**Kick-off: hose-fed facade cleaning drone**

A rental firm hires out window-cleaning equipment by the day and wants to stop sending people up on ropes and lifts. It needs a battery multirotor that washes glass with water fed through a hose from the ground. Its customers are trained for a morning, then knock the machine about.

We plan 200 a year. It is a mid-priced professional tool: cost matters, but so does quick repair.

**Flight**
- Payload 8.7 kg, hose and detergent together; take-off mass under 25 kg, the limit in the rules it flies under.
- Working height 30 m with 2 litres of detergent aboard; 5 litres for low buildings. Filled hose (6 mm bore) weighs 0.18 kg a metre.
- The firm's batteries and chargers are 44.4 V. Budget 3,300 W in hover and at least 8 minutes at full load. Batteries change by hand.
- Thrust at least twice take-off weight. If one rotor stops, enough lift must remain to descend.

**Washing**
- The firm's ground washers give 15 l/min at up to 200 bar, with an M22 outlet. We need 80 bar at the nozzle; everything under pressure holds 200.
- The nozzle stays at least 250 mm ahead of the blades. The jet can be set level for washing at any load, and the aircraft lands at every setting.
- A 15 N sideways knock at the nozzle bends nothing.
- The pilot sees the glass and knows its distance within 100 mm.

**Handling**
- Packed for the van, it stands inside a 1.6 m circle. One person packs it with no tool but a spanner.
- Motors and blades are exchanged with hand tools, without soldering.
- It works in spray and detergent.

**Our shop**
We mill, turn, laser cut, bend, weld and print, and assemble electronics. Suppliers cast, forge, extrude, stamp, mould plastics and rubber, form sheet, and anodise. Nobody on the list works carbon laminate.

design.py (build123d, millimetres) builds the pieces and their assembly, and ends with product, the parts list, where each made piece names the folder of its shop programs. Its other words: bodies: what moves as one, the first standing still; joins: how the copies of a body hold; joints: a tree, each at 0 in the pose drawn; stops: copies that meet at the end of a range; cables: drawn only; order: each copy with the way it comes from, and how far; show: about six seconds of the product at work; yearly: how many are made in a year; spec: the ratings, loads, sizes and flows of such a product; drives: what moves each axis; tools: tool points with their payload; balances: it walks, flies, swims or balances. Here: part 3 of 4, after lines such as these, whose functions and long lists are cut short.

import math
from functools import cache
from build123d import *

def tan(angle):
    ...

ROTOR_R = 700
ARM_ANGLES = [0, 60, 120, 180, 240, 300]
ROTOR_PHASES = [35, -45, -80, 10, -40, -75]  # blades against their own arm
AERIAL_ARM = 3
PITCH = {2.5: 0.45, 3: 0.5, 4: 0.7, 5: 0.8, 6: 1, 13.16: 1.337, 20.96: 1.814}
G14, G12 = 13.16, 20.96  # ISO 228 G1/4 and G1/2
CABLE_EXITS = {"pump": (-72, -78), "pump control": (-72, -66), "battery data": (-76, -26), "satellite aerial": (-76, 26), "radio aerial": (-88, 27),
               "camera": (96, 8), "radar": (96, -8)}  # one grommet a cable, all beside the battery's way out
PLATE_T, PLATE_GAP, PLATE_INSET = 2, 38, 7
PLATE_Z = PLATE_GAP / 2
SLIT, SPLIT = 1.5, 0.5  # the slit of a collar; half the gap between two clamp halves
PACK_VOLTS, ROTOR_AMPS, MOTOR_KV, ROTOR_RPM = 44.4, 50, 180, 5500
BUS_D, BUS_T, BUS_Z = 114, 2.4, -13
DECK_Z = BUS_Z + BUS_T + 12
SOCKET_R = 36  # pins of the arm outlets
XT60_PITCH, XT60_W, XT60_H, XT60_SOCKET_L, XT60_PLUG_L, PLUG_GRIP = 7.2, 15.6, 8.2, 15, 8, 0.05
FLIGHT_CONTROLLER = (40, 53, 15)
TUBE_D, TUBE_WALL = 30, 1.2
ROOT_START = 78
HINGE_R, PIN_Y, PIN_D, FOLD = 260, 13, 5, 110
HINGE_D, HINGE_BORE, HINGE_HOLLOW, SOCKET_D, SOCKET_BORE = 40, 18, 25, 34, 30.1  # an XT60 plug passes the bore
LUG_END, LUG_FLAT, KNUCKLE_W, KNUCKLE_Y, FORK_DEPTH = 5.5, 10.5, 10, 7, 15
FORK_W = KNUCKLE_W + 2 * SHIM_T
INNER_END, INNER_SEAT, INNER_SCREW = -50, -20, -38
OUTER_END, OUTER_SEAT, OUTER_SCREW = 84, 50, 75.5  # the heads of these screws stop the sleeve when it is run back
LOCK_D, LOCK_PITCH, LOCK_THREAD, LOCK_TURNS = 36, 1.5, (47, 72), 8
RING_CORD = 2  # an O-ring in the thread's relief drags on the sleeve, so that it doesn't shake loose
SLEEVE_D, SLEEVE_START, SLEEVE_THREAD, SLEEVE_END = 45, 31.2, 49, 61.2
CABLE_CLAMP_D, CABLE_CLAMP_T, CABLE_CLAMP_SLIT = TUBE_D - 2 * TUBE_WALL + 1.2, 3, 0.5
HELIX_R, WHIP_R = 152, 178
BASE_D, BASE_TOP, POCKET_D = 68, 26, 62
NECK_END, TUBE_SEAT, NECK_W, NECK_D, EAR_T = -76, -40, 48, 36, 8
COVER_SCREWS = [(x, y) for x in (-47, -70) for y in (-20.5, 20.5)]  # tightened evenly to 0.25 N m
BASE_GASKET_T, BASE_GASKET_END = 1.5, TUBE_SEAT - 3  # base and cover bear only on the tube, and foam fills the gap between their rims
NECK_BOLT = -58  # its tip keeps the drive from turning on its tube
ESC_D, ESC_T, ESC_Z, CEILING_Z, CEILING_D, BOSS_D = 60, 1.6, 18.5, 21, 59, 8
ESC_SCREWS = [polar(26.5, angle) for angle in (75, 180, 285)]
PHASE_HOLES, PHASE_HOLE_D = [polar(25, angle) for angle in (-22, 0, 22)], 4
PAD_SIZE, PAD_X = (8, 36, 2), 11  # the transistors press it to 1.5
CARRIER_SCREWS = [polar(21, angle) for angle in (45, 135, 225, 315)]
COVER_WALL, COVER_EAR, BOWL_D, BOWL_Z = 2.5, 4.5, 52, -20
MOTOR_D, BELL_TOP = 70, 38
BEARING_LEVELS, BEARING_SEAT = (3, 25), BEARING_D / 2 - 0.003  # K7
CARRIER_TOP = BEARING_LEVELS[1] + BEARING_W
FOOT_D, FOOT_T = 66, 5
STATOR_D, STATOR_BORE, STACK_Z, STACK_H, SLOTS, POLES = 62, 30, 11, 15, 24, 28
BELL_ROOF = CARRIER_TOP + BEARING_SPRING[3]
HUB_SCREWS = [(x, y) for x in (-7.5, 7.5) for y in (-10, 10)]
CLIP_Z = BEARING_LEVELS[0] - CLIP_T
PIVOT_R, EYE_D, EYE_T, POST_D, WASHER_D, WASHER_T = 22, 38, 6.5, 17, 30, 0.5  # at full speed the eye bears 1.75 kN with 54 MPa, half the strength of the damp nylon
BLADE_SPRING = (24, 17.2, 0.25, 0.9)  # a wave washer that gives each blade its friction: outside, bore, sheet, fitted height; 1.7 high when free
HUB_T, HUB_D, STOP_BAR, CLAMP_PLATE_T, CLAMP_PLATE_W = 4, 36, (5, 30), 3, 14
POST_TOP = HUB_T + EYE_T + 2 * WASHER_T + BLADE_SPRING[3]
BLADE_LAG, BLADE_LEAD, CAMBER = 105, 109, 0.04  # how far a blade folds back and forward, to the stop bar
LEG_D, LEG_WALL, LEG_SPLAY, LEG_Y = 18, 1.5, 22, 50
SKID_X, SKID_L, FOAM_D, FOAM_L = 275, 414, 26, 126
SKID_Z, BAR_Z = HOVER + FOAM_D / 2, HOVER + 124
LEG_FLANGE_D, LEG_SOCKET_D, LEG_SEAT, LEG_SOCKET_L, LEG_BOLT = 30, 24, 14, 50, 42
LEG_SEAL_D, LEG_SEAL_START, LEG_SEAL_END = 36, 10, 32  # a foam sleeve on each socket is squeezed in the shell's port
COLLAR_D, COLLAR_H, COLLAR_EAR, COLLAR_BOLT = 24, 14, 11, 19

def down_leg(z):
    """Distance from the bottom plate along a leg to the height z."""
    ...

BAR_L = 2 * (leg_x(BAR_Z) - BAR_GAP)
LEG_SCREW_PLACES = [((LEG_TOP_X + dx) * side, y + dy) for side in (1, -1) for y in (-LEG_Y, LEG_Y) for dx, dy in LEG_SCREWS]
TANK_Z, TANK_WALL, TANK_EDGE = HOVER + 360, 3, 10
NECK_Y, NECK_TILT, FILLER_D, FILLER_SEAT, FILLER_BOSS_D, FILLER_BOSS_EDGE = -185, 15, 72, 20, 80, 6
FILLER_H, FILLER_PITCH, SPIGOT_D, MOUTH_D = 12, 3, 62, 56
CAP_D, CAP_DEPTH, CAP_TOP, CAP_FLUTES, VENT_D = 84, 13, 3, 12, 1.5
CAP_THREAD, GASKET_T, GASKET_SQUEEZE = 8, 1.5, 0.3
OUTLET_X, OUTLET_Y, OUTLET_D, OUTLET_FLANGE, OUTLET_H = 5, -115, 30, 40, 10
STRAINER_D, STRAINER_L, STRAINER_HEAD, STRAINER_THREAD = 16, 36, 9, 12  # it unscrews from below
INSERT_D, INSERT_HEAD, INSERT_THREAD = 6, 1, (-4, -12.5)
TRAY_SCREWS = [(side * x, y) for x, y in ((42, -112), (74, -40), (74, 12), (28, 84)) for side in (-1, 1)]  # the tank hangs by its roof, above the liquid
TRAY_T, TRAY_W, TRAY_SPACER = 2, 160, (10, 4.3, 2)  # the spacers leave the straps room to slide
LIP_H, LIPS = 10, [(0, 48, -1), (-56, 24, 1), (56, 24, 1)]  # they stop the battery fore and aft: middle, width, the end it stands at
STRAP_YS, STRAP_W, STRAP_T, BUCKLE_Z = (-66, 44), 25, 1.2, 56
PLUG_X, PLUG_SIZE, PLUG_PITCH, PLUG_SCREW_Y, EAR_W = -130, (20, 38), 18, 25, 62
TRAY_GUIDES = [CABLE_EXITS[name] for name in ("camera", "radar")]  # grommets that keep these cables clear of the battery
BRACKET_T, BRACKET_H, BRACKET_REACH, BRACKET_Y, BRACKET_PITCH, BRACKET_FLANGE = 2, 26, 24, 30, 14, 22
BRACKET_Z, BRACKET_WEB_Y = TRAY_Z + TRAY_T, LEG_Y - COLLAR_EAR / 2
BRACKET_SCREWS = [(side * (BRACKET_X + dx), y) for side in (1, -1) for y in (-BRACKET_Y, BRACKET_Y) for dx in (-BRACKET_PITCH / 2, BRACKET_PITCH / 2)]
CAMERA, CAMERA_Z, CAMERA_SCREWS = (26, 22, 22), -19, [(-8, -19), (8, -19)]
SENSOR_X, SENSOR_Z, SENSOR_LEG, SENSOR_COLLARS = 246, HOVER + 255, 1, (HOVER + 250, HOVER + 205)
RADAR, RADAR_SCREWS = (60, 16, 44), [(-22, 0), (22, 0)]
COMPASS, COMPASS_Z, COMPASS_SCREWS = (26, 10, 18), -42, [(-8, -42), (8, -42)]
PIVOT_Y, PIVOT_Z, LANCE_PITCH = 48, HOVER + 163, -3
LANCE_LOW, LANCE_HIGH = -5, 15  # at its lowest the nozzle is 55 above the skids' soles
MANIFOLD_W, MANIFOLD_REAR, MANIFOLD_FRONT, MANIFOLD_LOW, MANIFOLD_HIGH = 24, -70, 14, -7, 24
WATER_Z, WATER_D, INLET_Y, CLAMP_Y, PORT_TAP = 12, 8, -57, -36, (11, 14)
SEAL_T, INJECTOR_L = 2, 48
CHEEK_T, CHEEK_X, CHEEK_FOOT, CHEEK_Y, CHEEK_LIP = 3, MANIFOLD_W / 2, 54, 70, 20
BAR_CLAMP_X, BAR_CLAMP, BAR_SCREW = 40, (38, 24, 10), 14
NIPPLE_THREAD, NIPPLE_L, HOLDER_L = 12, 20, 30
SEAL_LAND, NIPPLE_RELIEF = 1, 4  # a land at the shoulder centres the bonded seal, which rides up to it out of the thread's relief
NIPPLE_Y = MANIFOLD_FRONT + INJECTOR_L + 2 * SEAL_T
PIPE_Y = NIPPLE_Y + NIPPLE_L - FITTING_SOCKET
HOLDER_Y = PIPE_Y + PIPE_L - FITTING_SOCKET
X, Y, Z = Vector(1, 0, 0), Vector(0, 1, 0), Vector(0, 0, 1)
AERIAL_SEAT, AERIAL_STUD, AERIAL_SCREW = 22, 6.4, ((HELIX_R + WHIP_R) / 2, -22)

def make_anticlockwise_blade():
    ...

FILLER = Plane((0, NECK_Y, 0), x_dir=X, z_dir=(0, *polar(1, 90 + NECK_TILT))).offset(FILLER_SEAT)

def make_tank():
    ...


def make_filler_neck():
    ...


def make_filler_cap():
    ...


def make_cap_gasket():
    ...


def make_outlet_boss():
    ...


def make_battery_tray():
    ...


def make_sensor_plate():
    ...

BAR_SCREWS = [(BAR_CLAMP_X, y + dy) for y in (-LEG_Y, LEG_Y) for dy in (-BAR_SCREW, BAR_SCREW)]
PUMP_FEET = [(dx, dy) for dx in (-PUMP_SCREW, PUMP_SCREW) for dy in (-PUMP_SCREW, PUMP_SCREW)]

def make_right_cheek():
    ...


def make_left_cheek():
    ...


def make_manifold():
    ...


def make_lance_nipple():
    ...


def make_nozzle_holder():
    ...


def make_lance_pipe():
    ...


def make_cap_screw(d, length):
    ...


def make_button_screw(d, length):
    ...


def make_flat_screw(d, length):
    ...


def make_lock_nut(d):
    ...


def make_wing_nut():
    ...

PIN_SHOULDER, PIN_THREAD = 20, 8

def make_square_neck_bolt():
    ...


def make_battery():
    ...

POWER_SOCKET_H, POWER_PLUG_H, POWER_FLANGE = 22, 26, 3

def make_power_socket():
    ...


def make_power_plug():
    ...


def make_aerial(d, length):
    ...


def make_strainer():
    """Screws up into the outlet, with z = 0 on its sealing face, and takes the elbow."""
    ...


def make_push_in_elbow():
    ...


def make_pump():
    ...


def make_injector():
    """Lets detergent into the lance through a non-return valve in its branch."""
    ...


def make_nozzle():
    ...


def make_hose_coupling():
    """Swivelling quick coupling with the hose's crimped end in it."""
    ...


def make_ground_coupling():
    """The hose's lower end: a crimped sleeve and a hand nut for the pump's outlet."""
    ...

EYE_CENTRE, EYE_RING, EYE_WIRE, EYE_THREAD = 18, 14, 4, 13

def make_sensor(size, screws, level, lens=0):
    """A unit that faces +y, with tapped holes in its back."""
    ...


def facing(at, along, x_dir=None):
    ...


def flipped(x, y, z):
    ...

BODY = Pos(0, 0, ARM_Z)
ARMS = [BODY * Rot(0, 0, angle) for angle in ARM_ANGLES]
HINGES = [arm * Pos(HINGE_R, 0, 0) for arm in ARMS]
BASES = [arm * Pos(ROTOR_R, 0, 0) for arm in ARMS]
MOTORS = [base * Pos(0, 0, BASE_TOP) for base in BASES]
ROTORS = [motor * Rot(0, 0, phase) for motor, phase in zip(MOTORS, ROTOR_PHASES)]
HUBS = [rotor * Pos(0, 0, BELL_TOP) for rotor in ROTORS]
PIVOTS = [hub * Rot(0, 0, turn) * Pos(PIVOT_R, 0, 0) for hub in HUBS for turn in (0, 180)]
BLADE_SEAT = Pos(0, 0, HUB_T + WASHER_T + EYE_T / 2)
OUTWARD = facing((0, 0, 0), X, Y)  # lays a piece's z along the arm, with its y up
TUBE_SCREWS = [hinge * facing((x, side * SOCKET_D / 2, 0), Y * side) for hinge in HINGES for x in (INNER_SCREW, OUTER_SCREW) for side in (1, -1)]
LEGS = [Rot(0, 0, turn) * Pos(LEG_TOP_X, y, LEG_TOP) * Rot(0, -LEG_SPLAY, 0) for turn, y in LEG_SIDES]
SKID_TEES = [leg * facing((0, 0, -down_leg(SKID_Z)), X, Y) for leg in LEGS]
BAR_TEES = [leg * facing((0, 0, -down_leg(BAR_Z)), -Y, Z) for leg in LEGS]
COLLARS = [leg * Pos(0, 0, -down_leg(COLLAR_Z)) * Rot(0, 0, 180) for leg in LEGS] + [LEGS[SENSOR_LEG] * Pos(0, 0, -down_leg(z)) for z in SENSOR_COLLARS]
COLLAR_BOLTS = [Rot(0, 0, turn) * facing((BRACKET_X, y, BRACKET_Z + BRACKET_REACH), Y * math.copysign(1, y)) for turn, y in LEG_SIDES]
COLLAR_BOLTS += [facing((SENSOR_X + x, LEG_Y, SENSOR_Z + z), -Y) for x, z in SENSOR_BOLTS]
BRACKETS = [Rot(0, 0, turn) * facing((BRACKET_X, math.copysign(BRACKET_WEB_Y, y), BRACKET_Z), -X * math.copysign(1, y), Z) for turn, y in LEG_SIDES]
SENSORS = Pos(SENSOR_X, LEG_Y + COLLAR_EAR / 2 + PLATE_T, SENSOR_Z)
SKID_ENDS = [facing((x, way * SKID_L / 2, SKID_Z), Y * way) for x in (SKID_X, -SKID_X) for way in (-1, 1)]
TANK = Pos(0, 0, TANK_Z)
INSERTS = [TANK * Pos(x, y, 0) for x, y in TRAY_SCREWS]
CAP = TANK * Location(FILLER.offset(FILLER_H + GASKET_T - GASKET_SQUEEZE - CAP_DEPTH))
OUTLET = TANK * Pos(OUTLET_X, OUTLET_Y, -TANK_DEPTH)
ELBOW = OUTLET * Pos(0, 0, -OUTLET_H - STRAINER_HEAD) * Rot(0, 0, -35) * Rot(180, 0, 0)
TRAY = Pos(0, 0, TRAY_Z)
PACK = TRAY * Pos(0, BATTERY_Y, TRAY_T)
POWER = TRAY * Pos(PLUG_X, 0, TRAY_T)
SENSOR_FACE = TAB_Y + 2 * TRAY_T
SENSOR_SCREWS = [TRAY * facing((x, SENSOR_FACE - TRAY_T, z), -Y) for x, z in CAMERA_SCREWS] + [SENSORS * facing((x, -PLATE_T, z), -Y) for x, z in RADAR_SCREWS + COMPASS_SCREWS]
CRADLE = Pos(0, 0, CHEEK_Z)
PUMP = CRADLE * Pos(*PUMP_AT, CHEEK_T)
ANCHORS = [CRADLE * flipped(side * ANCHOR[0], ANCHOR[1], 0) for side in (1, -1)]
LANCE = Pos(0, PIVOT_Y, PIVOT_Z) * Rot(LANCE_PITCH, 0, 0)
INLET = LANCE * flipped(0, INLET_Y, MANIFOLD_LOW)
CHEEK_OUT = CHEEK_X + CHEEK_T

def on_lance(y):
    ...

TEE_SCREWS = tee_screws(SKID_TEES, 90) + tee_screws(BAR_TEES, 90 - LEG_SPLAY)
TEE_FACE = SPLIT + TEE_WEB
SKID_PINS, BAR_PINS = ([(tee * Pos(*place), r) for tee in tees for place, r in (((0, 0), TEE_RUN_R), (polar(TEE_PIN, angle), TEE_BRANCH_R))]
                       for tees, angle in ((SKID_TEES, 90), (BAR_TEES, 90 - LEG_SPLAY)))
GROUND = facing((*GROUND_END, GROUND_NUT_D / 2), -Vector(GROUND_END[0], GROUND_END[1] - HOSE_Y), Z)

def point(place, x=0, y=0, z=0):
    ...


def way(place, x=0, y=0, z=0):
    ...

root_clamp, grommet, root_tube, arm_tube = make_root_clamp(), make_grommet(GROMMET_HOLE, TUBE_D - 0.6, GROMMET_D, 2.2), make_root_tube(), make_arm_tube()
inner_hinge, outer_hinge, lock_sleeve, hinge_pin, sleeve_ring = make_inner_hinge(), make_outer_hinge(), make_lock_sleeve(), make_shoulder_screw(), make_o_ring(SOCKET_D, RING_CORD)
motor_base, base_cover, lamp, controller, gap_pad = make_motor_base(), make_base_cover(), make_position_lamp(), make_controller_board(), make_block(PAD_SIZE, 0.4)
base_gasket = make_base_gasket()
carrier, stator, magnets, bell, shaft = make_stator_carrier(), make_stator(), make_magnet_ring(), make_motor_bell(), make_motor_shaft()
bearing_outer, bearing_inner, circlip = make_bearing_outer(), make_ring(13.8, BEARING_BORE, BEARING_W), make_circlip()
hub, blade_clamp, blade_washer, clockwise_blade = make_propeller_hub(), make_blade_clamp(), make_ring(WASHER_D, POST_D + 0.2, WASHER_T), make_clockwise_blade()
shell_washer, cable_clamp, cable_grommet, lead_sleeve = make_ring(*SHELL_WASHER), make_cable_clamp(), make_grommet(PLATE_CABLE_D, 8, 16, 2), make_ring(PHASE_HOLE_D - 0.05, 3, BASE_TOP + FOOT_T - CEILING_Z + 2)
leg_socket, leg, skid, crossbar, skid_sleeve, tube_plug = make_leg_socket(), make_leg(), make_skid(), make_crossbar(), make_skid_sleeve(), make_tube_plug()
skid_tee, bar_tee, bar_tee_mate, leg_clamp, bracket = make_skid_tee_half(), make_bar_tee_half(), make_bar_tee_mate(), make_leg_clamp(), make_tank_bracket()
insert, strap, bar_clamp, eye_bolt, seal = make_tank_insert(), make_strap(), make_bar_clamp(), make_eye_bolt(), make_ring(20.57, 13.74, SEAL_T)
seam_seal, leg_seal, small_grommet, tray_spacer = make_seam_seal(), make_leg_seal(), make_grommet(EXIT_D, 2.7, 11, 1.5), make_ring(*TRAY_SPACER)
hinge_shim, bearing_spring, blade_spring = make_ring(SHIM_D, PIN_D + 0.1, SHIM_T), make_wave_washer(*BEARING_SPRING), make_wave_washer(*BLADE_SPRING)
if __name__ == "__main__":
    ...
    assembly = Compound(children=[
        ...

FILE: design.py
        ARMS[AERIAL_ARM] * Pos(*AERIAL_SCREW, 4) * make_cap_screw(3, 14),  # Aerial screw-1
        ARMS[AERIAL_ARM] * flipped(*AERIAL_SCREW, -4) * make_lock_nut(3),  # Aerial nut-1
        ARMS[AERIAL_ARM] * Pos(HELIX_R, 0, AERIAL_SEAT) * make_aerial(14, 32),  # Satellite aerial-1
        ARMS[AERIAL_ARM] * flipped(WHIP_R, 0, -AERIAL_SEAT) * make_aerial(6, 115),  # Radio aerial-1
        *[hinge * inner_hinge for hinge in HINGES],  # Inner hinge
        *[hinge * outer_hinge for hinge in HINGES],  # Outer hinge
        *[hinge * Pos(0, PIN_Y, z) * hinge_shim for hinge in HINGES for z in (KNUCKLE_W / 2, -FORK_W / 2)],  # Hinge shim
        *[hinge * Pos(0, PIN_Y, LUG_FLAT) * hinge_pin for hinge in HINGES],  # Hinge pin
        *[hinge * flipped(0, PIN_Y, -LUG_FLAT) * make_lock_nut(4) for hinge in HINGES],  # Hinge nut
        *[hinge * Pos(LOCK_THREAD[0] - 0.75 * RING_CORD, 0, 0) * OUTWARD * sleeve_ring for hinge in HINGES],  # Sleeve ring
        *[hinge * OUTWARD * lock_sleeve for hinge in HINGES],  # Lock sleeve
        *[place * make_button_screw(3, 4) for place in TUBE_SCREWS],  # Tube screw
        *[hinge * Pos(OUTER_SEAT, 0, 0) * OUTWARD * arm_tube for hinge in HINGES],  # Arm tube
        *[arm * Pos(r, 0, 0) * OUTWARD * cable_clamp for arm in ARMS for r in (ROOT_START, ROTOR_R + TUBE_SEAT - 2 * CABLE_CLAMP_T)],  # Cable clamp
        *[base * motor_base for base in BASES],  # Motor base
        *[base * base_cover for base in BASES],  # Base cover
        *[base * Pos(0, 0, -BASE_GASKET_T / 2) * base_gasket for base in BASES],  # Base gasket
        *[base * flipped(x, y, -SPLIT - COVER_EAR) * make_cap_screw(3, 12) for base in BASES for x, y in COVER_SCREWS],  # Cover screw
        *[base * Pos(NECK_BOLT, 0, NECK_D / 2) * make_button_screw(3, 4) for base in BASES],  # Neck bolt
        *[base * lamp for base in BASES],  # Position lamp
        *[base * Pos(0, 0, ESC_Z - ESC_T) * controller for base in BASES],  # Controller board
        *[base * flipped(x, y, ESC_Z - ESC_T) * make_cap_screw(2.5, 6) for base in BASES for x, y in ESC_SCREWS],  # Controller screw
        *[base * flipped(PAD_X, 0, CEILING_Z) * gap_pad for base in BASES],  # Thermal pad
        *[motor * carrier for motor in MOTORS],  # Stator carrier
        *[base * flipped(x, y, CEILING_Z) * make_flat_screw(4, 10) for base in BASES for x, y in CARRIER_SCREWS],  # Carrier screw
        *[base * Pos(x, y, CEILING_Z - 1) * lead_sleeve for base in BASES for x, y in PHASE_HOLES],  # Lead sleeve
        *[motor * stator for motor in MOTORS],  # Stator
        *[motor * Pos(0, 0, z) * bearing_outer for motor in MOTORS for z in BEARING_LEVELS],  # Bearing outer
        *[rotor * Pos(0, 0, z) * bearing_inner for rotor in ROTORS for z in BEARING_LEVELS],  # Bearing inner
        *[rotor * Pos(0, 0, CARRIER_TOP) * bearing_spring for rotor in ROTORS],  # Bearing spring
        *[rotor * shaft for rotor in ROTORS],  # Motor shaft
        *[rotor * Pos(0, 0, CLIP_Z) * circlip for rotor in ROTORS],  # Shaft circlip
        *[rotor * bell for rotor in ROTORS],  # Motor bell
        *[rotor * magnets for rotor in ROTORS],  # Magnet ring
        *[place * hub for place in HUBS],  # Propeller hub
        *[place * Pos(x, y, HUB_T) * make_flat_screw(3, 10) for place in HUBS for x, y in HUB_SCREWS],  # Hub screw
        *[pivot * Pos(0, 0, z) * blade_washer for pivot in PIVOTS for z in (HUB_T, HUB_T + WASHER_T + EYE_T)],  # Blade washer
        *[pivot * Pos(0, 0, POST_TOP - BLADE_SPRING[3]) * blade_spring for pivot in PIVOTS],  # Blade spring
        *[pivot * BLADE_SEAT * make_anticlockwise_blade() for k, pivot in enumerate(PIVOTS) if k // 2 % 2 == 0],  # Anticlockwise blade
        *[pivot * BLADE_SEAT * clockwise_blade for k, pivot in enumerate(PIVOTS) if k // 2 % 2 == 1],  # Clockwise blade
        *[place * Pos(0, 0, POST_TOP) * blade_clamp for place in HUBS],  # Blade clamp
        *[pivot * Pos(0, 0, POST_TOP + CLAMP_PLATE_T) * make_cap_screw(4, 12) for pivot in PIVOTS],  # Blade bolt
        *[place * leg_socket for place in LEGS],  # Leg socket
        *[place * Pos(0, 0, -LEG_SEAL_END) * leg_seal for place in LEGS],  # Leg seal
        *[BODY * Pos(x, y, -PLATE_Z) * make_cap_screw(4, 8) for x, y in LEG_SCREW_PLACES],  # Socket screw
        *[place * flipped(0, 0, -LEG_SEAT) * leg for place in LEGS],  # Leg
        *[place * facing((0, LEG_SOCKET_D / 2, -LEG_BOLT), Y) * make_button_screw(4, 30) for place in LEGS],  # Leg bolt
        *[place * facing((0, -LEG_SOCKET_D / 2, -LEG_BOLT), -Y) * make_lock_nut(4) for place in LEGS],  # Leg nut
        *[place * facing((0, LEG_Y - SKID_L / 2, -down_leg(SKID_Z)), Y, Z) * skid for place in LEGS[::2]],  # Skid
        *[end * flipped(0, 0, 0) * skid_sleeve for end in SKID_ENDS],  # Skid sleeve
        *[end * tube_plug for end in SKID_ENDS],  # Skid plug
        *[tee * Rot(0, turn, 0) * skid_tee for tee in SKID_TEES for turn in (0, 180)],  # Skid tee half
        *[place * Pos(0, 0, r) * make_button_screw(3, 30) for place, r in SKID_PINS],  # Skid bolt
        *[place * flipped(0, 0, -r) * make_lock_nut(3) for place, r in SKID_PINS],  # Skid nut
        *[facing((-BAR_L / 2, y, BAR_Z), X, Y) * crossbar for y in (-LEG_Y, LEG_Y)],  # Crossbar
        *[place * Pos(0, 0, r) * make_button_screw(3, 30) for place, r in BAR_PINS],  # Bar bolt
        *[place * flipped(0, 0, -r) * make_lock_nut(3) for place, r in BAR_PINS],  # Bar nut
        *[tee * bar_tee for tee in BAR_TEES],  # Bar tee half
        *[tee * Rot(0, 180, 0) * bar_tee_mate for tee in BAR_TEES],  # Bar tee mate
        *[place * Pos(0, 0, TEE_FACE) * make_cap_screw(3, 12) for place in TEE_SCREWS],  # Tee screw
        *[place * flipped(0, 0, -TEE_FACE) * make_lock_nut(3) for place in TEE_SCREWS],  # Tee nut
        *[place * leg_clamp for place in COLLARS],  # Leg clamp
        *[place * Pos(0, 0, COLLAR_EAR / 2) * make_cap_screw(4, 20) for place in COLLAR_BOLTS],  # Clamp bolt
        *[place * flipped(0, 0, -COLLAR_EAR / 2 - BRACKET_T) * make_lock_nut(4) for place in COLLAR_BOLTS],  # Clamp nut
        TANK * make_tank(),  # Tank-1
        *[place * insert for place in INSERTS],  # Tank insert
        *[place * bracket for place in BRACKETS],  # Tank bracket
        *[Pos(x, y, BRACKET_Z + BRACKET_T) * make_button_screw(4, 12) for x, y in BRACKET_SCREWS],  # Bracket screw
        *[TRAY * flipped(x, y, 0) * make_lock_nut(4) for x, y in BRACKET_SCREWS],  # Bracket nut
        *[place * Pos(0, 0, INSERT_HEAD) * tray_spacer for place in INSERTS],  # Tray spacer
        *[TRAY * Pos(x, y, TRAY_T) * make_button_screw(4, 16) for x, y in TRAY_SCREWS],  # Tank screw

        TANK * Location(FILLER) * make_filler_neck(),  # Filler neck-1
        CAP * make_filler_cap(),  # Filler cap-1
        CAP * Pos(0, 0, CAP_DEPTH - GASKET_T) * make_cap_gasket(),  # Cap gasket-1
        OUTLET * make_outlet_boss(),  # Outlet boss-1
        OUTLET * Pos(0, 0, -OUTLET_H) * make_strainer(),  # Strainer-1
        ELBOW * make_push_in_elbow(),  # Outlet elbow-1
        TRAY * make_battery_tray(),  # Battery tray-1
        *[TRAY * Pos(x, y, TRAY_T) * small_grommet for x, y in TRAY_GUIDES],  # Tray grommet
        PACK * make_battery(),  # Battery-1
        *[TRAY * Pos(0, y, TRAY_T) * strap for y in STRAP_YS],  # Battery strap
        POWER * make_power_socket(),  # Power socket-1
        *[POWER * Pos(0, y, POWER_FLANGE) * make_cap_screw(3, 10) for y in (-PLUG_SCREW_Y, PLUG_SCREW_Y)],  # Power screw
        *[POWER * flipped(0, y, -TRAY_T) * make_lock_nut(3) for y in (-PLUG_SCREW_Y, PLUG_SCREW_Y)],  # Power nut
        POWER * Pos(0, 0, -6) * make_power_plug(),  # Battery plug-1
        SENSORS * facing((0, 0, 0), -Y, X) * make_sensor_plate(),  # Sensor plate-1
        SENSORS * make_sensor(RADAR, RADAR_SCREWS, 0, 36),  # Wall radar-1
        SENSORS * Pos(0, 0, COMPASS_Z) * make_sensor(COMPASS, COMPASS_SCREWS, COMPASS_Z),  # Compass-1
        TRAY * Pos(0, SENSOR_FACE, CAMERA_Z) * make_sensor(CAMERA, CAMERA_SCREWS, CAMERA_Z, 14),  # Camera-1
        *[place * make_button_screw(3, 6) for place in SENSOR_SCREWS],  # Sensor screw
        CRADLE * make_right_cheek(),  # Right cheek-1
        CRADLE * make_left_cheek(),  # Left cheek-1
        *[facing((side * BAR_CLAMP_X, y, BAR_Z), X, Y) * bar_clamp for side in (1, -1) for y in (-LEG_Y, LEG_Y)],  # Bar clamp
        *[CRADLE * Pos(side * x, y, CHEEK_T) * make_cap_screw(4, 25) for side in (1, -1) for x, y in BAR_SCREWS],  # Cheek screw
        *[place * eye_bolt for place in ANCHORS],  # Hose anchor
        *[place * flipped(0, 0, -CHEEK_T) * make_lock_nut(6) for place in ANCHORS],  # Anchor nut
        PUMP * make_pump(),  # Detergent pump-1
        *[PUMP * flipped(x, y, -CHEEK_T) * make_button_screw(4, 10) for x, y in PUMP_FEET],  # Pump screw
        LANCE * make_manifold(),  # Manifold-1
        LANCE * facing((-CHEEK_OUT, 0, 0), -X) * make_cap_screw(5, 40),  # Lance bolt-1
        LANCE * facing((-CHEEK_OUT, CLAMP_Y, 0), -X, Y) * make_square_neck_bolt(),  # Square-neck bolt-1
        LANCE * facing((CHEEK_OUT, 0, 0), X) * make_lock_nut(5),  # Pivot nut-1
        LANCE * facing((CHEEK_OUT, CLAMP_Y, 0), X, Y) * make_wing_nut(),  # Wing nut-1
        *[place * seal for place in (INLET, on_lance(MANIFOLD_FRONT), on_lance(NIPPLE_Y - SEAL_T))],  # Port seal
        INLET * Pos(0, 0, SEAL_T) * make_hose_coupling(),  # Hose coupling-1
        on_lance(MANIFOLD_FRONT + SEAL_T) * make_injector(),  # Injector-1
        on_lance(NIPPLE_Y) * make_lance_nipple(),  # Lance nipple-1
        on_lance(PIPE_Y) * make_lance_pipe(),  # Lance pipe-1
        on_lance(HOLDER_Y) * make_nozzle_holder(),  # Nozzle holder-1
        on_lance(HOLDER_Y + HOLDER_L) * make_nozzle(),  # Fan nozzle-1
        GROUND * make_ground_coupling(),  # Ground coupling-1
    ])


def made(folder, material, finish, **more):
    return {"folder": folder, "material": material, "finish": finish, **more}


def bought(name, material, finish, grams, **more):
    return {"bought": name, "material": material, "finish": finish, "grams": grams, **more}


def stainless(name):
    return {"bought": name, "material": "stainless steel 304", "finish": "stainless steel 304"}


def thread(male, d, start, end, pitch=None):
    return {"male": male, "d": d, "pitch": pitch or PITCH[d], "from": list(start), "to": list(end)}


def taps(d, places, low, high):
    return [thread(False, d, (x, y, low), (x, y, high)) for x, y in places]


def standoff(length, stud):
    kind = f"male-female hexagon standoff M3 x {length} + {stud}" if stud else f"hexagon standoff M3 x {length}, female-female"
    threads = [thread(False, 3, (0, 0, length), (0, 0, length - min(length - 1.5, 6))), thread(True, 3, (0, 0, 0), (0, 0, -stud))] if stud else taps(3, [(0, 0)], 0, length)
    return bought(kind + ", 5.5 across flats, stainless", "stainless steel 303", "stainless steel 304", round(0.16 * length + 0.05 * stud, 1), threads=threads)


def socket_taps(x):
    return [thread(False, 3, (x, side * SOCKET_BORE / 2, 0), (x, side * SOCKET_D / 2, 0)) for side in (1, -1)]


def sensor_taps(screws, level):
    return [thread(False, 3, (x, 0, z - level), (x, 7, z - level)) for x, z in screws]


AL, HARD_AL, SHEET_AL, NYLON = "aluminium 6061-T6", "aluminium 7075-T6", "aluminium 5052-H32", "PA6-GF30"
BLACK, PLASTIC, BLUE = "black anodised", "black plastic", "#1b9be6 plastic"
MOTOR_KIT = "frameless brushless outrunner motor 6215, 180 KV, 24 slots, 28 poles, 44 V, 2000 W"
PIECES = {
    "Bottom plate": made("bottom_plate", AL, BLACK),
    "Top plate": made("top_plate", AL, BLACK),
    "Hatch": made("hatch", AL, BLACK),
    "Avionics deck": made("avionics_deck", AL, BLACK),
    "Root clamp": made("root_clamp", AL, BLACK, threads=[thread(False, 3, (0, TUBE_D / 2, 0), (0, PLATE_Z, 0))]),
    "Canopy": made("canopy", "ASA", BLUE),
    "Lower shell": made("lower_shell", "ASA", BLUE),
    "Distribution board": made("distribution_board", "FR4", "green"),
    "Root tube": made("root_tube", AL, BLACK),
    "Arm tube": made("arm_tube", AL, BLACK),
    "Cable clamp": made("cable_clamp", "rubber EPDM", "black rubber"),
    "Aerial clamp": made("aerial_clamp", "PA12", PLASTIC),
    "Inner hinge": made("inner_hinge", HARD_AL, BLACK, threads=socket_taps(INNER_SCREW)),
    "Outer hinge": made("outer_hinge", HARD_AL, BLACK, threads=[thread(True, LOCK_D, (LOCK_THREAD[0], 0, 0), (LOCK_THREAD[1], 0, 0), LOCK_PITCH), *socket_taps(OUTER_SCREW)]),
    "Lock sleeve": made("lock_sleeve", AL, BLACK, threads=[thread(False, LOCK_D, (0, 0, SLEEVE_THREAD), (0, 0, SLEEVE_END), LOCK_PITCH)]),
    "Motor base": made("motor_base", AL, BLACK, threads=taps(3, COVER_SCREWS, SPLIT, EAR_T) + taps(2.5, ESC_SCREWS, ESC_Z, BASE_TOP) + taps(3, [(NECK_BOLT, 0)], TUBE_D / 2, NECK_D / 2)),
    "Base cover": made("base_cover", NYLON, PLASTIC),
    "Base gasket": made("base_gasket", "foam", "black rubber"),  # closed-cell EPDM, self-adhesive on one side
    "Controller board": made("controller_board", "FR4", "green"),
    "Stator carrier": made("stator_carrier", AL, BLACK, threads=taps(4, CARRIER_SCREWS, 0, FOOT_T)),
    "Motor shaft": made("motor_shaft", "stainless steel 304", "stainless steel 304"),
    "Motor bell": made("motor_bell", AL, BLACK, threads=taps(3, HUB_SCREWS, BELL_ROOF, BELL_TOP)),
    "Propeller hub": made("propeller_hub", HARD_AL, BLACK, threads=taps(4, [(-PIVOT_R, 0), (PIVOT_R, 0)], 0, POST_TOP)),
    "Blade clamp": made("blade_clamp", HARD_AL, BLACK),
    "Anticlockwise blade": made("anticlockwise_blade", NYLON, PLASTIC),
    "Clockwise blade": made("clockwise_blade", NYLON, PLASTIC),
    "Leg socket": made("leg_socket", AL, BLACK),
    "Leg": made("leg", AL, BLACK),
    "Skid": made("skid", AL, BLACK),
    "Crossbar": made("crossbar", AL, BLACK),
    "Skid sleeve": made("skid_sleeve", "foam", "black rubber"),
    "Leg seal": made("leg_seal", "foam", "black rubber"),
    "Skid tee half": made("skid_tee_half", NYLON, PLASTIC),
    "Bar tee half": made("bar_tee_half", NYLON, PLASTIC),
    "Bar tee mate": made("bar_tee_mate", NYLON, PLASTIC),
    "Leg clamp": made("leg_clamp", AL, BLACK),
    "Tank": made("tank", "HDPE", "white plastic"),
    "Filler neck": made("filler_neck", "HDPE", "white plastic", threads=[thread(True, FILLER_D, (0, 0, 0), (0, 0, FILLER_H), FILLER_PITCH)]),
    "Tank bracket": made("tank_bracket", SHEET_AL, "aluminium"),
    "Filler cap": made("filler_cap", "acetal (POM)", "#14233c plastic", threads=[thread(False, FILLER_D, (0, 0, 0), (0, 0, CAP_THREAD), FILLER_PITCH)]),
    "Cap gasket": made("cap_gasket", "rubber EPDM", "black rubber"),
    "Outlet boss": made("outlet_boss", "HDPE", "white plastic", threads=taps(G12, [(0, 0)], -OUTLET_H, TANK_WALL)),
    "Battery tray": made("battery_tray", SHEET_AL, BLACK),
    "Sensor plate": made("sensor_plate", AL, BLACK),
    "Right cheek": made("right_cheek", SHEET_AL, BLACK),
    "Left cheek": made("left_cheek", SHEET_AL, BLACK),
    "Bar clamp": made("bar_clamp", AL, BLACK, threads=[thread(False, 4, (x, -SLIT / 2, 0), (x, -BAR_CLAMP[1] / 2, 0)) for x in (-BAR_SCREW, BAR_SCREW)]),
    "Manifold": made("manifold", AL, BLACK),
    "Lance nipple": made("lance_nipple", "stainless steel 304", "stainless steel 304", threads=[thread(True, G14, (0, 0, -NIPPLE_RELIEF), (0, 0, -NIPPLE_THREAD))]),
    "Lance pipe": made("lance_pipe", "stainless steel 304", "stainless steel 304"),
    "Nozzle holder": made("nozzle_holder", "stainless steel 304", "stainless steel 304", threads=taps(G14, [(0, 0)], HOLDER_L - PORT_TAP[0], HOLDER_L)),
    "Stator": bought(MOTOR_KIT, "copper on silicon steel", "copper", 225),
    "Magnet ring": bought(MOTOR_KIT, "steel and neodymium", "black paint", 95),
    "Bearing outer": {"bought": "BEARING 6900"},
    "Bearing inner": {"bought": "BEARING 6900"},
    "Shaft circlip": bought("shaft circlip DIN 471 10 x 1, groove 9.6 x 1.1, stainless", "stainless spring steel", "stainless steel 304", 0.4),
    "Sleeve ring": {"bought": "ORING 34x2"},
    **{name: stainless("CLINCH M3") for name in ("Clinch nut", "Root nut")},
    "Blade washer": bought("plastic washer 17.2 x 30 x 0.5, nylon", "PA6", "white plastic", 0.3),
    "Blade spring": bought("wave spring washer 17 x 24 x 0.25, for 17 mm shaft, 30 N, stainless", "stainless spring steel", "stainless steel 304", 0.4, flexible=True),
    "Bearing spring": bought("wave spring washer 10 x 16 x 0.2, for 10 mm shaft, 30 N, stainless", "stainless spring steel", "stainless steel 304", 0.2, flexible=True),
    "Hinge shim": bought("shim ring 5 x 10 x 0.5, stainless, DIN 988", "stainless steel 304", "stainless steel 304", 0.2),
    "Tray spacer": bought("aluminium spacer washer 4.3 x 10 x 2", AL, "aluminium", 0.3),
    "Seam seal": bought("silicone sponge H-profile 5 x 10 for 2 mm panels, blue, 92 long", "foam", "#1b9be6 rubber", 1.6, flexible=True),
    "Shell washer": bought("EPDM sealing washer 3 x 8 x 1", "rubber EPDM", "black rubber", 0.1),
    "Thermal pad": bought("thermal gap pad 8 x 36 x 2, 6 W/mK", "silicone", "grey plastic", 2),
    "Position lamp": bought("LED position lamp 12 V 1 W, sealed", "PC", "white plastic", 4),
    "Root grommet": bought("rubber grommet for a 35 mm hole, 35 x 28, 2 mm panel", "rubber EPDM", "black rubber", 5, flexible=True),  # drawn stretched over its tube
    **{name: bought("rubber grommet, blind, for an 8 mm hole, 2 mm panel, its skin pierced by a 3 mm cable", "rubber EPDM", "black rubber", 0.4, flexible=True)
       for name in ("Shell grommet", "Tray grommet")},
    "Cable grommet": bought("rubber grommet for a 12 mm hole, 12 x 8, 2 mm panel", "rubber EPDM", "black rubber", 1, flexible=True),
    "Lead sleeve": bought("silicone glass-fibre sleeve 3 x 0.5, 12 long", "silicone", "white plastic", 0.1),
    "Arm socket": bought("XT60PW board socket, keyed, 60 A", "PA6", "yellow plastic", 4),
    "Arm plug": bought("XT60 cable plug, keyed, 60 A", "PA6", "yellow plastic", 3),
    "Power socket": bought("anti-spark panel socket, keyed, two 10 mm poles and four signal pins, 250 A, 500 A peak", "PA6", PLASTIC, 48),
    "Battery plug": bought("anti-spark cable plug, keyed, two 10 mm poles and four signal pins, 250 A, 500 A peak", "PA6", "red plastic", 42),
    "Battery": bought("lithium polymer pack 12S 44.4 V 16 Ah 20C, with protection board, 200 A slow fuse that bears 300 A for 10 s, thermistor and CAN fuel gauge", "ABS", BLUE, 4200),
    "Battery strap": bought("webbing strap 25 x 500 with buckle", "fabric", "#1c3f78 fabric", 18, flexible=True),
    "Flight controller": bought("flight controller 5 V 3 W with inertial unit, barometer, PWM ports, and CAN ports that pass on 12 V", AL, "grey anodised", 56),
    "Power module": bought("power module, 15 to 60 V in, 12 V 6 A and 5 V 3 A out, fused", AL, BLACK, 72),
    "Radio receiver": bought("radio control receiver with video transmitter 2.4 GHz, 12 V 6 W, with a 12 V camera port", AL, BLACK, 40),
    "Satellite receiver": bought("RTK satellite receiver, 5 V 1 W", "ABS", PLASTIC, 36),
    "Compass": bought("three-axis compass, CAN, 12 V 0.3 W, IP67", "PC", PLASTIC, 8, threads=sensor_taps(COMPASS_SCREWS, COMPASS_Z)),
    "Satellite aerial": bought("helix satellite aerial 14 x 32, with its lead and SMA plug", "ABS", PLASTIC, 10),
    "Radio aerial": bought("whip aerial 2.4 GHz, 115 long, with its lead and SMA plug", "TPE", PLASTIC, 8),
    "Wall radar": bought("77 GHz distance radar, beam 8 degrees wide and 32 tall, 0.2 to 20 m within 40 mm, CAN, 12 V 2 W, IP67", "PC", PLASTIC, 70, threads=sensor_taps(RADAR_SCREWS, 0)),
    "Camera": bought("pilot's camera 12 V 2 W, IP67", "PC", PLASTIC, 24, threads=sensor_taps(CAMERA_SCREWS, CAMERA_Z)),
    "Detergent pump": bought("brushless diaphragm pump with PWM speed input and flow meter, 12 V 35 W, 5 l/min, 4.8 bar, IP67", "PA6", PLASTIC, 340, threads=taps(4, PUMP_FEET, 0, 9)),
    "Strainer": bought("screw-in tank strainer G1/2 with O-ring, G1/4 outlet, 50 mesh", "PP", PLASTIC, 10,
                       threads=[thread(True, G12, (0, 0, 0), (0, 0, STRAINER_THREAD)), *taps(G14, [(0, 0)], -STRAINER_HEAD, 0)]),
    "Outlet elbow": bought("push-in elbow G1/4, 8 mm tube, swivelling, 10 bar", "PBT", PLASTIC, 21, threads=[thread(True, G14, (0, 0, 0), (0, 0, -7))]),
    "Injector": bought("detergent injector G1/4, 2.1 throat, with non-return valve, 250 bar", "stainless steel 304", "dark grey paint", 120,  # set in the manifold with high-strength threadlocker, so that it stays when the lance is unscrewed
                       threads=[thread(True, G14, (0, 0, 0), (0, 0, -11)), thread(False, G14, (0, 0, INJECTOR_L), (0, 0, INJECTOR_L - 12))]),
    "Fan nozzle": bought("fan nozzle, 25 degrees, 1.6 orifice, with guard, R1/4 with thread sealant, 250 bar", "stainless steel 304", PLASTIC, 20, threads=[thread(True, G14, (0, 0, 0), (0, 0, -9))]),
    "Hose coupling": bought("swivel quick coupling G1/4 with crimped hose end DN6, 250 bar", "stainless steel 304", "stainless steel 304", 70, threads=[thread(True, G14, (0, 0, 0), (0, 0, -11))]),
    "Ground coupling": bought("crimped hose end DN6 with M22 hand nut, 250 bar", "brass C360", "brass", 85),  # ends the hose, of which the rest lies on the ground
    "Port seal": bought("bonded seal G 1/4, 13.74 x 20.57 x 2, stainless with a nitrile lip, 400 bar", "stainless steel 304", "stainless steel 304", 2),  # ring and lip as one
    "Hose anchor": bought("eye bolt M6, 75 kg, stainless A2", "stainless steel 304", "stainless steel 304", 45, threads=[thread(True, 6, (0, 0, 0), (0, 0, -EYE_THREAD))]),
    "Tank insert": bought("blind rivet nut M4, flat head with a seal under it, closed end, sheet 2-4, stainless", "stainless steel 304", "stainless steel 304", 2, threads=taps(4, [(0, 0)], *INSERT_THREAD)),
    "Skid plug": bought("ribbed tube end plug for tube dia. 18 x 1-2", "HDPE", PLASTIC, 1.5, flexible=True),
    "Canopy post": standoff(6, 6),
    "Board post": standoff(6, 6),
    "Deck post": standoff(12, 6),
    "Shell post": standoff(20, 0),
    "Hinge pin": bought("shoulder screw 5 x 20, M4, stainless", "stainless steel 304", "stainless steel 304", 5.5, threads=[thread(True, 4, (0, 0, -PIN_SHOULDER), (0, 0, -PIN_SHOULDER - PIN_THREAD))]),
    "Square-neck bolt": bought("carriage bolt M5 x 40, DIN 603, stainless", "stainless steel 304", "stainless steel 304", 8, threads=[thread(True, 5, (0, 0, -24), (0, 0, -40))]),
    "Wing nut": bought("self-locking wing nut M5 with a nylon insert, stainless", "stainless steel 304", "stainless steel 304", 4, threads=taps(5, [(0, 0)], 0, 6.5)),
    **{name: stainless("ISO7380 M3x4") for name in ("Tube screw", "Neck bolt")},
    **{name: stainless("ISO7380 M3x30") for name in ("Skid bolt", "Bar bolt")},
    **{name: stainless("ISO7380 M3x6") for name in ("Hatch screw", "Shell screw", "Deck screw", "Sensor screw")},
    **{name: stainless("ISO4762 M3x12") for name in ("Cover screw", "Tee screw")},
    **{name: stainless("ISO10511 M3") for name in ("Aerial nut", "Tee nut", "Skid nut", "Bar nut", "Power nut")},
    **{name: stainless("ISO10511 M4") for name in ("Hinge nut", "Leg nut", "Clamp nut", "Bracket nut")},
    "Pivot nut": stainless("ISO7040 M5"),
    "Anchor nut": stainless("ISO7040 M6"),
    **{name: stainless(size) for name, size in (
        ("Root bolt", "ISO4762 M3x45"), ("Aerial screw", "ISO4762 M3x14"), ("Arm screw", "ISO7380 M3x8"), ("Controller screw", "ISO4762 M2.5x6"),
        ("Carrier screw", "ISO10642 M4x10"), ("Power screw", "ISO4762 M3x10"), ("Hub screw", "ISO10642 M3x10"), ("Socket screw", "ISO4762 M4x8"), ("Leg bolt", "ISO7380 M4x30"),
        ("Clamp bolt", "ISO4762 M4x20"), ("Tank screw", "ISO7380 M4x16"), ("Pump screw", "ISO7380 M4x10"), ("Lance bolt", "ISO4762 M5x40"),
        ("Blade bolt", "ISO4762 M4x12"), ("Cheek screw", "ISO4762 M4x25"), ("Bracket screw", "ISO7380 M4x12"))},
}


def each(name, count=1, set_number=0):
    """The copies of a piece that belong to one arm or leg."""
    return [f"{name}-{set_number * count + k + 1}" for k in range(count)]


def one(name, number=0):
    return f"{name}-{number + 1}"


def blade_of(k, side):
    return one("Clockwise blade" if k % 2 else "Anticlockwise blade", k // 2 * 2 + side)


def put(copies, along=None, travel=60, **more):
    step = {"put": [copies] if isinstance(copies, str) else copies, **more}
    return {**step, "from": list(along), "travel": travel} if along else step


def group(name, *steps):
    return {"group": name, "steps": list(steps)}


SIX, FOUR = range(len(ARMS)), range(len(LEGS))
ABOVE, BELOW = (0, 0, 1), (0, 0, -1)
UNLOCKED = 360 * LOCK_TURNS
BODIES, JOINTS, JOINS, STOPS, DRIVES = {"frame": ["Bottom plate-1"]}, [], [], [], []
for k in SIX:
    n, after = k + 1, (k + 1) % 6
    BODIES[f"arm {n}"] = [*(one(name, k) for name in ("Outer hinge", "Sleeve ring", "Arm tube", "Motor base", "Base cover", "Base gasket", "Position lamp", "Controller board", "Thermal pad", "Stator carrier", "Stator", "Neck bolt")),
                          *each("Tube screw", 2, 2 * k + 1), one("Cable clamp", 2 * k + 1), *each("Lead sleeve", 3, k),
                          *each("Cover screw", 4, k), *each("Controller screw", 3, k), *each("Carrier screw", 4, k), *each("Bearing outer", 2, k)]
    BODIES[f"sleeve {n}"] = [one("Lock sleeve", k)]
    BODIES[f"rotor {n}"] = [*(one(name, k) for name in ("Motor bell", "Motor shaft", "Shaft circlip", "Bearing spring", "Magnet ring", "Propeller hub", "Blade clamp")),
                            *each("Bearing inner", 2, k), *each("Hub screw", 4, k), *each("Blade washer", 4, k), *each("Blade spring", 2, k), *each("Blade bolt", 2, k)]
    # An arm folds once its sleeve is back, its blades lie along it, and the next arm has made way. Six arms meet at 110 degrees.
    JOINTS += [
        {"name": f"fold {n}", "type": "hinge", "on": "frame", "moves": f"arm {n}", "at": point(HINGES[k], y=PIN_Y), "axis": ABOVE, "range": [0, FOLD],
         "after": {f"lock {n}": UNLOCKED, f"lock {after + 1}": UNLOCKED, f"rotor {n}": -ROTOR_PHASES[k], f"rotor {after + 1}": -ROTOR_PHASES[after],
                   f"rotor {(k + 2) % 6 + 1}": -ROTOR_PHASES[(k + 2) % 6], f"fold {after + 1}": 70},
         "holds_by": [one("Hinge shim", 2 * k), one("Outer hinge", k)]},
        {"name": f"lock {n}", "type": "screw", "on": f"arm {n}", "moves": f"sleeve {n}", "at": point(HINGES[k]), "axis": way(ARMS[k], x=1), "pitch": LOCK_PITCH, "range": [0, UNLOCKED],
         "holds_by": [one("Sleeve ring", k), one("Lock sleeve", k)]},
        {"name": f"rotor {n}", "type": "hinge", "on": f"arm {n}", "moves": f"rotor {n}", "at": point(MOTORS[k], z=STACK_Z), "axis": ABOVE}]
    DRIVES.append({"joint": f"rotor {n}", "by": [one("Stator", k), one("Magnet ring", k)], "rated": 1.4, "peak": round(ROTOR_AMPS * 30 / math.pi / MOTOR_KV, 2), "speed": ROTOR_RPM * 6})
    STOPS += [{"joint": f"fold {n}", "at": at, "between": [one("Outer hinge", k), one("Inner hinge", k)]} for at in (0, FOLD)]
    for side, letter in enumerate("ab"):
        BODIES[f"blade {n}{letter}"] = [blade_of(k, side)]
        JOINTS.append({"name": f"blade {n}{letter}", "type": "hinge", "on": f"rotor {n}", "moves": f"blade {n}{letter}", "at": point(PIVOTS[2 * k + side] * BLADE_SEAT), "axis": ABOVE,
                       "range": [-BLADE_LEAD, BLADE_LAG] if k % 2 else [-BLADE_LAG, BLADE_LEAD], "holds_by": [one("Blade washer", 4 * k + 2 * side + 1), blade_of(k, side)]})  # spinning pulls it straight
    JOINS += [[one("Root tube", k), copy, "clamp"] for copy in each("Root clamp", 2, k)]
    JOINS += [[one("Root tube", k), one("Root grommet", k), "press"], [one("Root tube", k), one("Inner hinge", k), "glue"], [one("Seam seal", k), "Lower shell-1", "glue"],
              [one("Arm tube", k), one("Outer hinge", k), "glue"], [one("Cable clamp", 2 * k), one("Root tube", k), "press"], [one("Cable clamp", 2 * k + 1), one("Arm tube", k), "press"],
              *([copy, one("Stator carrier", k), "glue"] for copy in each("Lead sleeve", 3, k)),  # sealed in with silicone
              [one("Thermal pad", k), one("Motor base", k), "glue"],  # sticks by its own tack
              [one("Position lamp", k), one("Base cover", k), "glue"], [one("Base gasket", k), one("Motor base", k), "glue"], [one("Stator", k), one("Stator carrier", k), "glue"],
              [one("Magnet ring", k), one("Motor bell", k), "glue"], [one("Motor shaft", k), one("Motor bell", k), "press"], [one("Shaft circlip", k), one("Motor shaft", k), "snap"],
              [one("Arm socket", k), "Distribution board-1", "solder"],
              [one("Arm plug", k), one("Arm socket", k), "press"]]  # held by its sprung contacts, and pulled by hand
    JOINS += [[copy, one("Stator carrier", k), "press"] for copy in each("Bearing outer", 2, k)]
for k in FOUR:
    bar = one("Crossbar", k in (1, 2))
    JOINS += [[one("Leg", k), half, "clamp"] for half in each("Skid tee half", 2, k)]
    JOINS += [[tube, one(half, k), "clamp"] for half in ("Bar tee half", "Bar tee mate") for tube in (one("Leg", k), bar)]
    JOINS += [[one("Leg", k), one("Leg clamp", k), "clamp"], [one("Skid sleeve", k), one("Skid", k // 2), "glue"], [one("Leg seal", k), one("Leg socket", k), "glue"],
              [one("Skid plug", k), one("Skid", k // 2), "press"], [one("Crossbar", k % 2), one("Bar clamp", k), "clamp"]]
JOINS += [[copy, "Tank-1", "crimp"] for copy in each("Tank insert", len(INSERTS))]  # each neck is upset behind the wall; drawn at its set length without that bulge
JOINS += [[copy, "Top plate-1", "press"] for copy in each("Clinch nut", 9)] + [[copy, "Bottom plate-1", "press"] for copy in each("Root nut", 24)]
JOINS += [[one("Leg", SENSOR_LEG), copy, "clamp"] for copy in each("Leg clamp", 2, 2)]
JOINS += [[copy, panel, "snap"] for copy, panel in zip(each("Cable grommet", 5), ["Bottom plate-1"] * 2 + ["Hatch-1"] + ["Lower shell-1"] * 2)]
JOINS += [[copy, "Lower shell-1", "snap"] for copy in each("Shell grommet", len(CABLE_EXITS))] + [[copy, "Battery tray-1", "snap"] for copy in each("Tray grommet", 2)]
JOINS += [[copy, held, "tie"] for copy in each("Battery strap", 2) for held in ("Battery-1", "Battery tray-1")]  # buckled
JOINS += [["Flight controller-1", "Avionics deck-1", "glue"], ["Power module-1", "Bottom plate-1", "glue"], ["Radio receiver-1", "Bottom plate-1", "glue"],
          ["Satellite receiver-1", "Hatch-1", "glue"],  # these four on foam tape, which is not drawn
          ["Satellite aerial-1", "Aerial clamp-1", "glue"], ["Radio aerial-1", "Aerial clamp-1", "glue"],  # each by its stud
          ["Battery plug-1", "Power socket-1", "press"],  # held by its sprung contacts, and pulled by hand
          [one("Root tube", AERIAL_ARM), "Aerial clamp-1", "clamp"],
          ["Outlet boss-1", "Tank-1", "weld"], ["Filler neck-1", "Tank-1", "weld"],  # spin welds
          ["Lance pipe-1", "Lance nipple-1", "weld"], ["Lance pipe-1", "Nozzle holder-1", "weld"]]  # TIG
BODIES["lance"] = ["Manifold-1", "Square-neck bolt-1", "Wing nut-1", *each("Port seal", 3), "Hose coupling-1", "Injector-1", "Lance nipple-1", "Lance pipe-1", "Nozzle holder-1", "Fan nozzle-1"]
BODIES["cap"] = ["Filler cap-1", "Cap gasket-1"]
JOINTS += [
    {"name": "lance", "type": "hinge", "on": "frame", "moves": "lance", "at": point(LANCE), "axis": (1, 0, 0), "range": [LANCE_LOW - LANCE_PITCH, LANCE_HIGH - LANCE_PITCH],
     "holds_by": ["Wing nut-1", "Right cheek-1"]},
    {"name": "cap", "type": "screw", "on": "frame", "moves": "cap", "at": point(CAP), "axis": way(CAP, z=1), "pitch": FILLER_PITCH, "range": [0, 360 * 5], "comes_out": True}]
STOPS += [{"joint": "lance", "at": at - LANCE_PITCH, "between": ["Square-neck bolt-1", "Right cheek-1"]} for at in (LANCE_LOW, LANCE_HIGH)]


def arm_steps(k):
    """Motor, drive, hinge and tubes of one arm, built aside."""
    out, back, side, other_side = way(ARMS[k], x=1), way(ARMS[k], x=-1), way(ARMS[k], y=-1), way(ARMS[k], y=1)
    screws, outer, inner = each("Tube screw", 4, k), each("Bearing outer", 2, k), each("Bearing inner", 2, k)
    aerials = [put("Aerial clamp-1", back, 120), put("Aerial screw-1", ABOVE), put("Aerial nut-1", BELOW), put("Satellite aerial-1", ABOVE), put("Radio aerial-1", BELOW)]
    return [
        group(f"bell {k + 1}", put(one("Motor bell", k)), put(one("Motor shaft", k), ABOVE), put(one("Magnet ring", k), BELOW)),
        group(f"motor {k + 1}", put(one("Stator carrier", k)), put([outer[0], inner[0]], BELOW), put([outer[1], inner[1]], ABOVE), put(one("Stator", k), ABOVE),
              put(one("Bearing spring", k), ABOVE), put(f"@bell {k + 1}", ABOVE), put(one("Shaft circlip", k), BELOW)),
        group(f"drive {k + 1}", put(one("Motor base", k)), put(f"@motor {k + 1}", ABOVE), put(each("Carrier screw", 4, k), BELOW), put(each("Lead sleeve", 3, k), BELOW),
              put(one("Thermal pad", k), BELOW), put(one("Controller board", k), BELOW), put(each("Controller screw", 3, k), BELOW), put(one("Base gasket", k), BELOW)),
        group(f"cover {k + 1}", put(one("Base cover", k)), put(one("Position lamp", k), ABOVE)),
        group(f"root {k + 1}", put(one("Root tube", k)), put(one("Inner hinge", k), out), put(screws[0], other_side), put(screws[1], side),
              *aerials * (k == AERIAL_ARM), put(one("Root grommet", k), back, 80)),
        group(f"whole arm {k + 1}", put(one("Outer hinge", k)), put(f"@root {k + 1}", side), put(each("Hinge shim", 2, k), other_side, 20), put(one("Hinge pin", k), ABOVE),
              put(one("Hinge nut", k), BELOW), put(one("Sleeve ring", k), out), put(one("Lock sleeve", k), out, 80), put(one("Arm tube", k), out), put(screws[2], other_side), put(screws[3], side),
              put(one("Cable clamp", 2 * k + 1), out), put(f"@drive {k + 1}", ABOVE), put(one("Neck bolt", k), ABOVE), put(f"@cover {k + 1}", BELOW), put(each("Cover screw", 4, k), BELOW),
              put(one("Cable clamp", 2 * k), back))]


def plug_path(k):
    """In through the open bay, over its socket and down behind it."""
    return [point(Rot(0, 0, ARM_ANGLES[k]), x=x, z=z) for x, z in ((8, 0), (0, 10), (-12, 0), (0, 50))]


def leg_steps(k):
    down, side = way(LEGS[k], z=-1), way(LEGS[k], y=1)
    collars = [one("Leg clamp", k), *each("Leg clamp", 2, 2) * (k == SENSOR_LEG)]
    return [put(one("Leg seal", k), down), put(one("Leg", k), down), put(one("Leg bolt", k), side, 40), put(one("Leg nut", k), way(LEGS[k], y=-1), 15), *(put(copy, down, 430) for copy in collars)]


def tee_steps(halves, tee, number, bolts, nuts):
    near, far = way(tee, z=1), way(tee, z=-1)
    return [put(halves[0], far, 25), put(halves[1], near, 25), put(each("Tee screw", 2, number), near, 25), put(each("Tee nut", 2, number), far, 15),
            put(bolts, near, 40), put(nuts, far, 15)]


def propeller_steps(k):
    washers = each("Blade washer", 4, k)
    return [put(one("Propeller hub", k), ABOVE), put(each("Hub screw", 4, k), ABOVE), put(washers[::2], ABOVE), put([blade_of(k, 0), blade_of(k, 1)], ABOVE), put(washers[1::2], ABOVE),
            put(each("Blade spring", 2, k), ABOVE), put(one("Blade clamp", k), ABOVE), put(each("Blade bolt", 2, k), ABOVE)]


AHEAD, ASTERN, RIGHT, LEFT = way(LANCE, y=1), way(LANCE, y=-1), (1, 0, 0), (-1, 0, 0)
grommets, sensor_screws, shell_washers, shell_screws = each("Cable grommet", 5), each("Sensor screw", 6), each("Shell washer", 10), each("Shell screw", 10)
ORDER = [
    put("Bottom plate-1"), put(each("Root nut", 24), BELOW), put(grommets[:2], ABOVE), put(each("Board post", 4), ABOVE), put(each("Shell post", 4), BELOW),
    group("bus", put("Distribution board-1"), put(each("Arm socket", 6), ABOVE)), put("@bus", ABOVE), put(each("Deck post", 4), ABOVE),
    put(["Power module-1", "Radio receiver-1"], ABOVE), put(each("Root clamp", 12), ABOVE),
    group("top", put("Top plate-1"), put(each("Clinch nut", 9), BELOW)), put("@top", ABOVE), put(each("Root bolt", 24), ABOVE),
    # Each arm slides into its open clamps until its screw drops into the tube; then the root bolts are tightened, all from above
    *(step for k in SIX for step in (*arm_steps(k), put(f"@whole arm {k + 1}", way(ARMS[k], x=1)), put(one("Arm screw", k), ABOVE), put(one("Arm plug", k), path=plug_path(k)))),
    put("Avionics deck-1", ABOVE), put(each("Deck screw", 4), ABOVE), put("Flight controller-1", ABOVE),
    group("belly", put("Lower shell-1"), put(grommets[3:] + each("Shell grommet", len(CABLE_EXITS)), BELOW)), put("@belly", BELOW), put(shell_washers[6:], BELOW), put(shell_screws[6:], BELOW),
    *(put(one("Leg socket", k), way(LEGS[k], z=-1)) for k in FOUR), put(each("Socket screw", 12), ABOVE),
    *(step for k in FOUR for step in leg_steps(k)),
    group("tray", put("Battery tray-1"), put(each("Tray grommet", 2), ABOVE), put("Camera-1", (0, 1, 0)), put(sensor_screws[:2], (0, -1, 0), 15), put("Power socket-1", ABOVE),
          put(each("Power screw", 2), ABOVE), put(each("Power nut", 2), BELOW), put(each("Tank bracket", 4), ABOVE), put(each("Bracket screw", 8), ABOVE), put(each("Bracket nut", 8), BELOW)),
    group("tank", put("Tank-1"), put("Filler neck-1", way(CAP, z=1)), put("Outlet boss-1", BELOW), put("Strainer-1", BELOW), put("Outlet elbow-1", BELOW),
          put(each("Tank insert", len(INSERTS)), ABOVE), put(each("Tray spacer", len(INSERTS)), ABOVE), put("@tray", ABOVE, 110), put(each("Tank screw", len(INSERTS)), ABOVE)),
    put("@tank", BELOW, 450),
    group("sensors", put("Sensor plate-1"), put(["Wall radar-1", "Compass-1"], (0, 1, 0)), put(sensor_screws[2:], (0, -1, 0), 15)), put("@sensors", (0, 1, 0)),
    *(step for k, bolt in enumerate(COLLAR_BOLTS) for step in (put(one("Clamp bolt", k), way(bolt, z=1), 30), put(one("Clamp nut", k), way(bolt, z=-1), 15))),
    *(group(f"bar {k + 1}", put(one("Crossbar", k)), put(one("Bar clamp", k), RIGHT, BAR_L / 2), put(one("Bar clamp", k + 2), LEFT, BAR_L / 2)) for k in range(2)),
    group("cradle", put("Manifold-1"), put("Port seal-1", way(INLET, z=1)), put("Hose coupling-1", way(INLET, z=1)), put("Port seal-2", AHEAD), put("Injector-1", AHEAD),
          put("Right cheek-1", RIGHT), put("Left cheek-1", LEFT), put(["Lance bolt-1", "Square-neck bolt-1"], LEFT), put(["Pivot nut-1", "Wing nut-1"], RIGHT),
          put(each("Hose anchor", 2), BELOW), put(each("Anchor nut", 2), ABOVE), put("Detergent pump-1", ABOVE), put(each("Pump screw", 4), BELOW),
          put("@bar 1", BELOW), put("@bar 2", BELOW), put(each("Cheek screw", 8), ABOVE)),
    put("@cradle", BELOW, 250),
    *(step for k in FOUR for step in tee_steps([one("Bar tee half", k), one("Bar tee mate", k)], BAR_TEES[k], 4 + k, each("Bar bolt", 2, k), each("Bar nut", 2, k))),
    *(step for k in range(2) for step in (
        group(f"skid {k + 1}", put(one("Skid", k)), *(put(one(name, 2 * k + end), way(SKID_ENDS[2 * k + end], z=1), 140) for name in ("Skid sleeve", "Skid plug") for end in (0, 1))),
        put(f"@skid {k + 1}", BELOW))),
    *(step for k in FOUR for step in tee_steps(each("Skid tee half", 2, k), SKID_TEES[k], k, each("Skid bolt", 2, k), each("Skid nut", 2, k))),
    group("pipe", put("Lance pipe-1"), put("Lance nipple-1", ASTERN), put("Nozzle holder-1", AHEAD), put("Fan nozzle-1", AHEAD)),
    put("Port seal-3", AHEAD), put("@pipe", AHEAD),
    put("Battery-1", path=[[0, 0, LIP_H - 1], [0, 260, 0]]), put(each("Battery strap", 2), in_place="threaded"), put("Battery plug-1", BELOW, 20),
    group("lid", put("Filler cap-1"), put("Cap gasket-1", in_place="opened")), put("@lid", way(CAP, z=1), 30),
    group("hatch", put("Hatch-1"), put(grommets[2], ABOVE), put("Satellite receiver-1", ABOVE)), put("@hatch", ABOVE), put(each("Hatch screw", 3), ABOVE),
    put(each("Canopy post", 6), ABOVE), put(each("Seam seal", 6), ABOVE), put("Canopy-1", ABOVE, 80), put(shell_washers[:6], ABOVE), put(shell_screws[:6], ABOVE),
    *(step for k in SIX for step in propeller_steps(k)), put("Ground coupling-1", ABOVE)]


def on(body, place, *points):
    return [(body, (place * Pos(*at)).position) for at in points]


def cable(d, finish, corners, radius=None):
    """Runs straight from corner to corner, and takes each in an arc."""
    radius = radius or 3.6 * d
    ways = [(b - a).normalized() for (_, a), (_, b) in zip(corners, corners[1:])]
    through = [(*corners[0], ways[0])]
    for (body, at), before, after in zip(corners[1:], ways, ways[1:]):
        half = before.get_angle(after) / 2
        if half < 1:
            through.append((body, at, after))
            continue
        centre, start, normal = at + (after - before).normalized() * radius * math.hypot(1, tan(half)), at - before * radius * tan(half), before.cross(after)
        steps = math.ceil(half / 23) if half > 23 else 1 + (half > 15)
        for turn in (2 * half * k / steps for k in range(steps + 1)):
            through.append((body, centre + (start - centre).rotate(Axis((0, 0, 0), normal), turn), before.rotate(Axis((0, 0, 0), normal), turn)))
    through.append((*corners[-1], ways[-1]))
    return {"d": d, "finish": finish, "through": [[body, [round(v, 3) for v in at], [round(v, 5) for v in along]] for body, at, along in through]}


def down_arm(k, y, z, swing):
    """From the bung in the root, through the hinge; the waves in the outer tube pay out as the arm folds."""
    waves = [(108 + 32 * n, y, z + swing * (-1) ** n) for n in range(8)]
    return on("frame", ARMS[k], (ROOT_START - 4.5, y, z), (HINGE_R + INNER_SEAT, y, z)) + on(f"arm {k + 1}", HINGES[k], (OUTER_SEAT, y, z), (92, y, z), *waves, (348, y, z))

# Electrics
#   44.4 V, 302 A for seconds and 75 A in hover: battery with its 200 A slow fuse, 250 A anti-spark plug, 6 AWG pair in red sleeving, distribution board.
#       It feeds the power module (2 A) and, each through a 60 A fuse, an XT60 and a 12 AWG pair, six rotor controllers.
#       A drive comes with its leads and plugs made up; they are drawn through the arm, and the slit bungs go round them.
#   Each controller takes its throttle from the flight controller, drives the three phases of its motor without a sensor, and lights its lamp.
#       It measures its current by a shunt, holds the motor to 50 A, breaks off at 100 A, and reports current, voltage, heat and speed on the same lead.
#   The battery reports charge, current and heat by CAN through the plug's signal pins; the flight controller lands the aircraft when it is low.
#       After 3 s above 200 A the flight controller holds the battery to 180 A for 30 s, to spare the fuse.
#   12 V, 6 A from the power module, by three leads: the detergent pump (3 A); the radio with its video transmitter, and from its port the camera (0.7 A);
#       the flight controller's CAN ports, and from them wall radar and compass in a chain (0.2 A).
#   5 V, 3 A from the power module: flight controller, and through it the satellite receiver. The radio has a signal lead to it.
#   The flight controller starts, sets and stops the pump, and counts its flow, by a lead of its own.
#   There is no brake and no wired stop button: the radio disarms the controllers, and the battery plug isolates them.
#   The small plugs of the signal leads are not drawn
RED, DARK, PALE = "#a3202c rubber", "black rubber", "white plastic"
PLUG_END, PLUG_Z, BOARD_TOP = SOCKET_R + XT60_SOCKET_L + XT60_PLUG_L, BUS_Z + BUS_T + XT60_H / 2, BUS_Z + BUS_T
PORT_X, PORT_Y, PORT_Z = FLIGHT_CONTROLLER[0] / 2, FLIGHT_CONTROLLER[1] / 2, DECK_Z + PLATE_T + 8
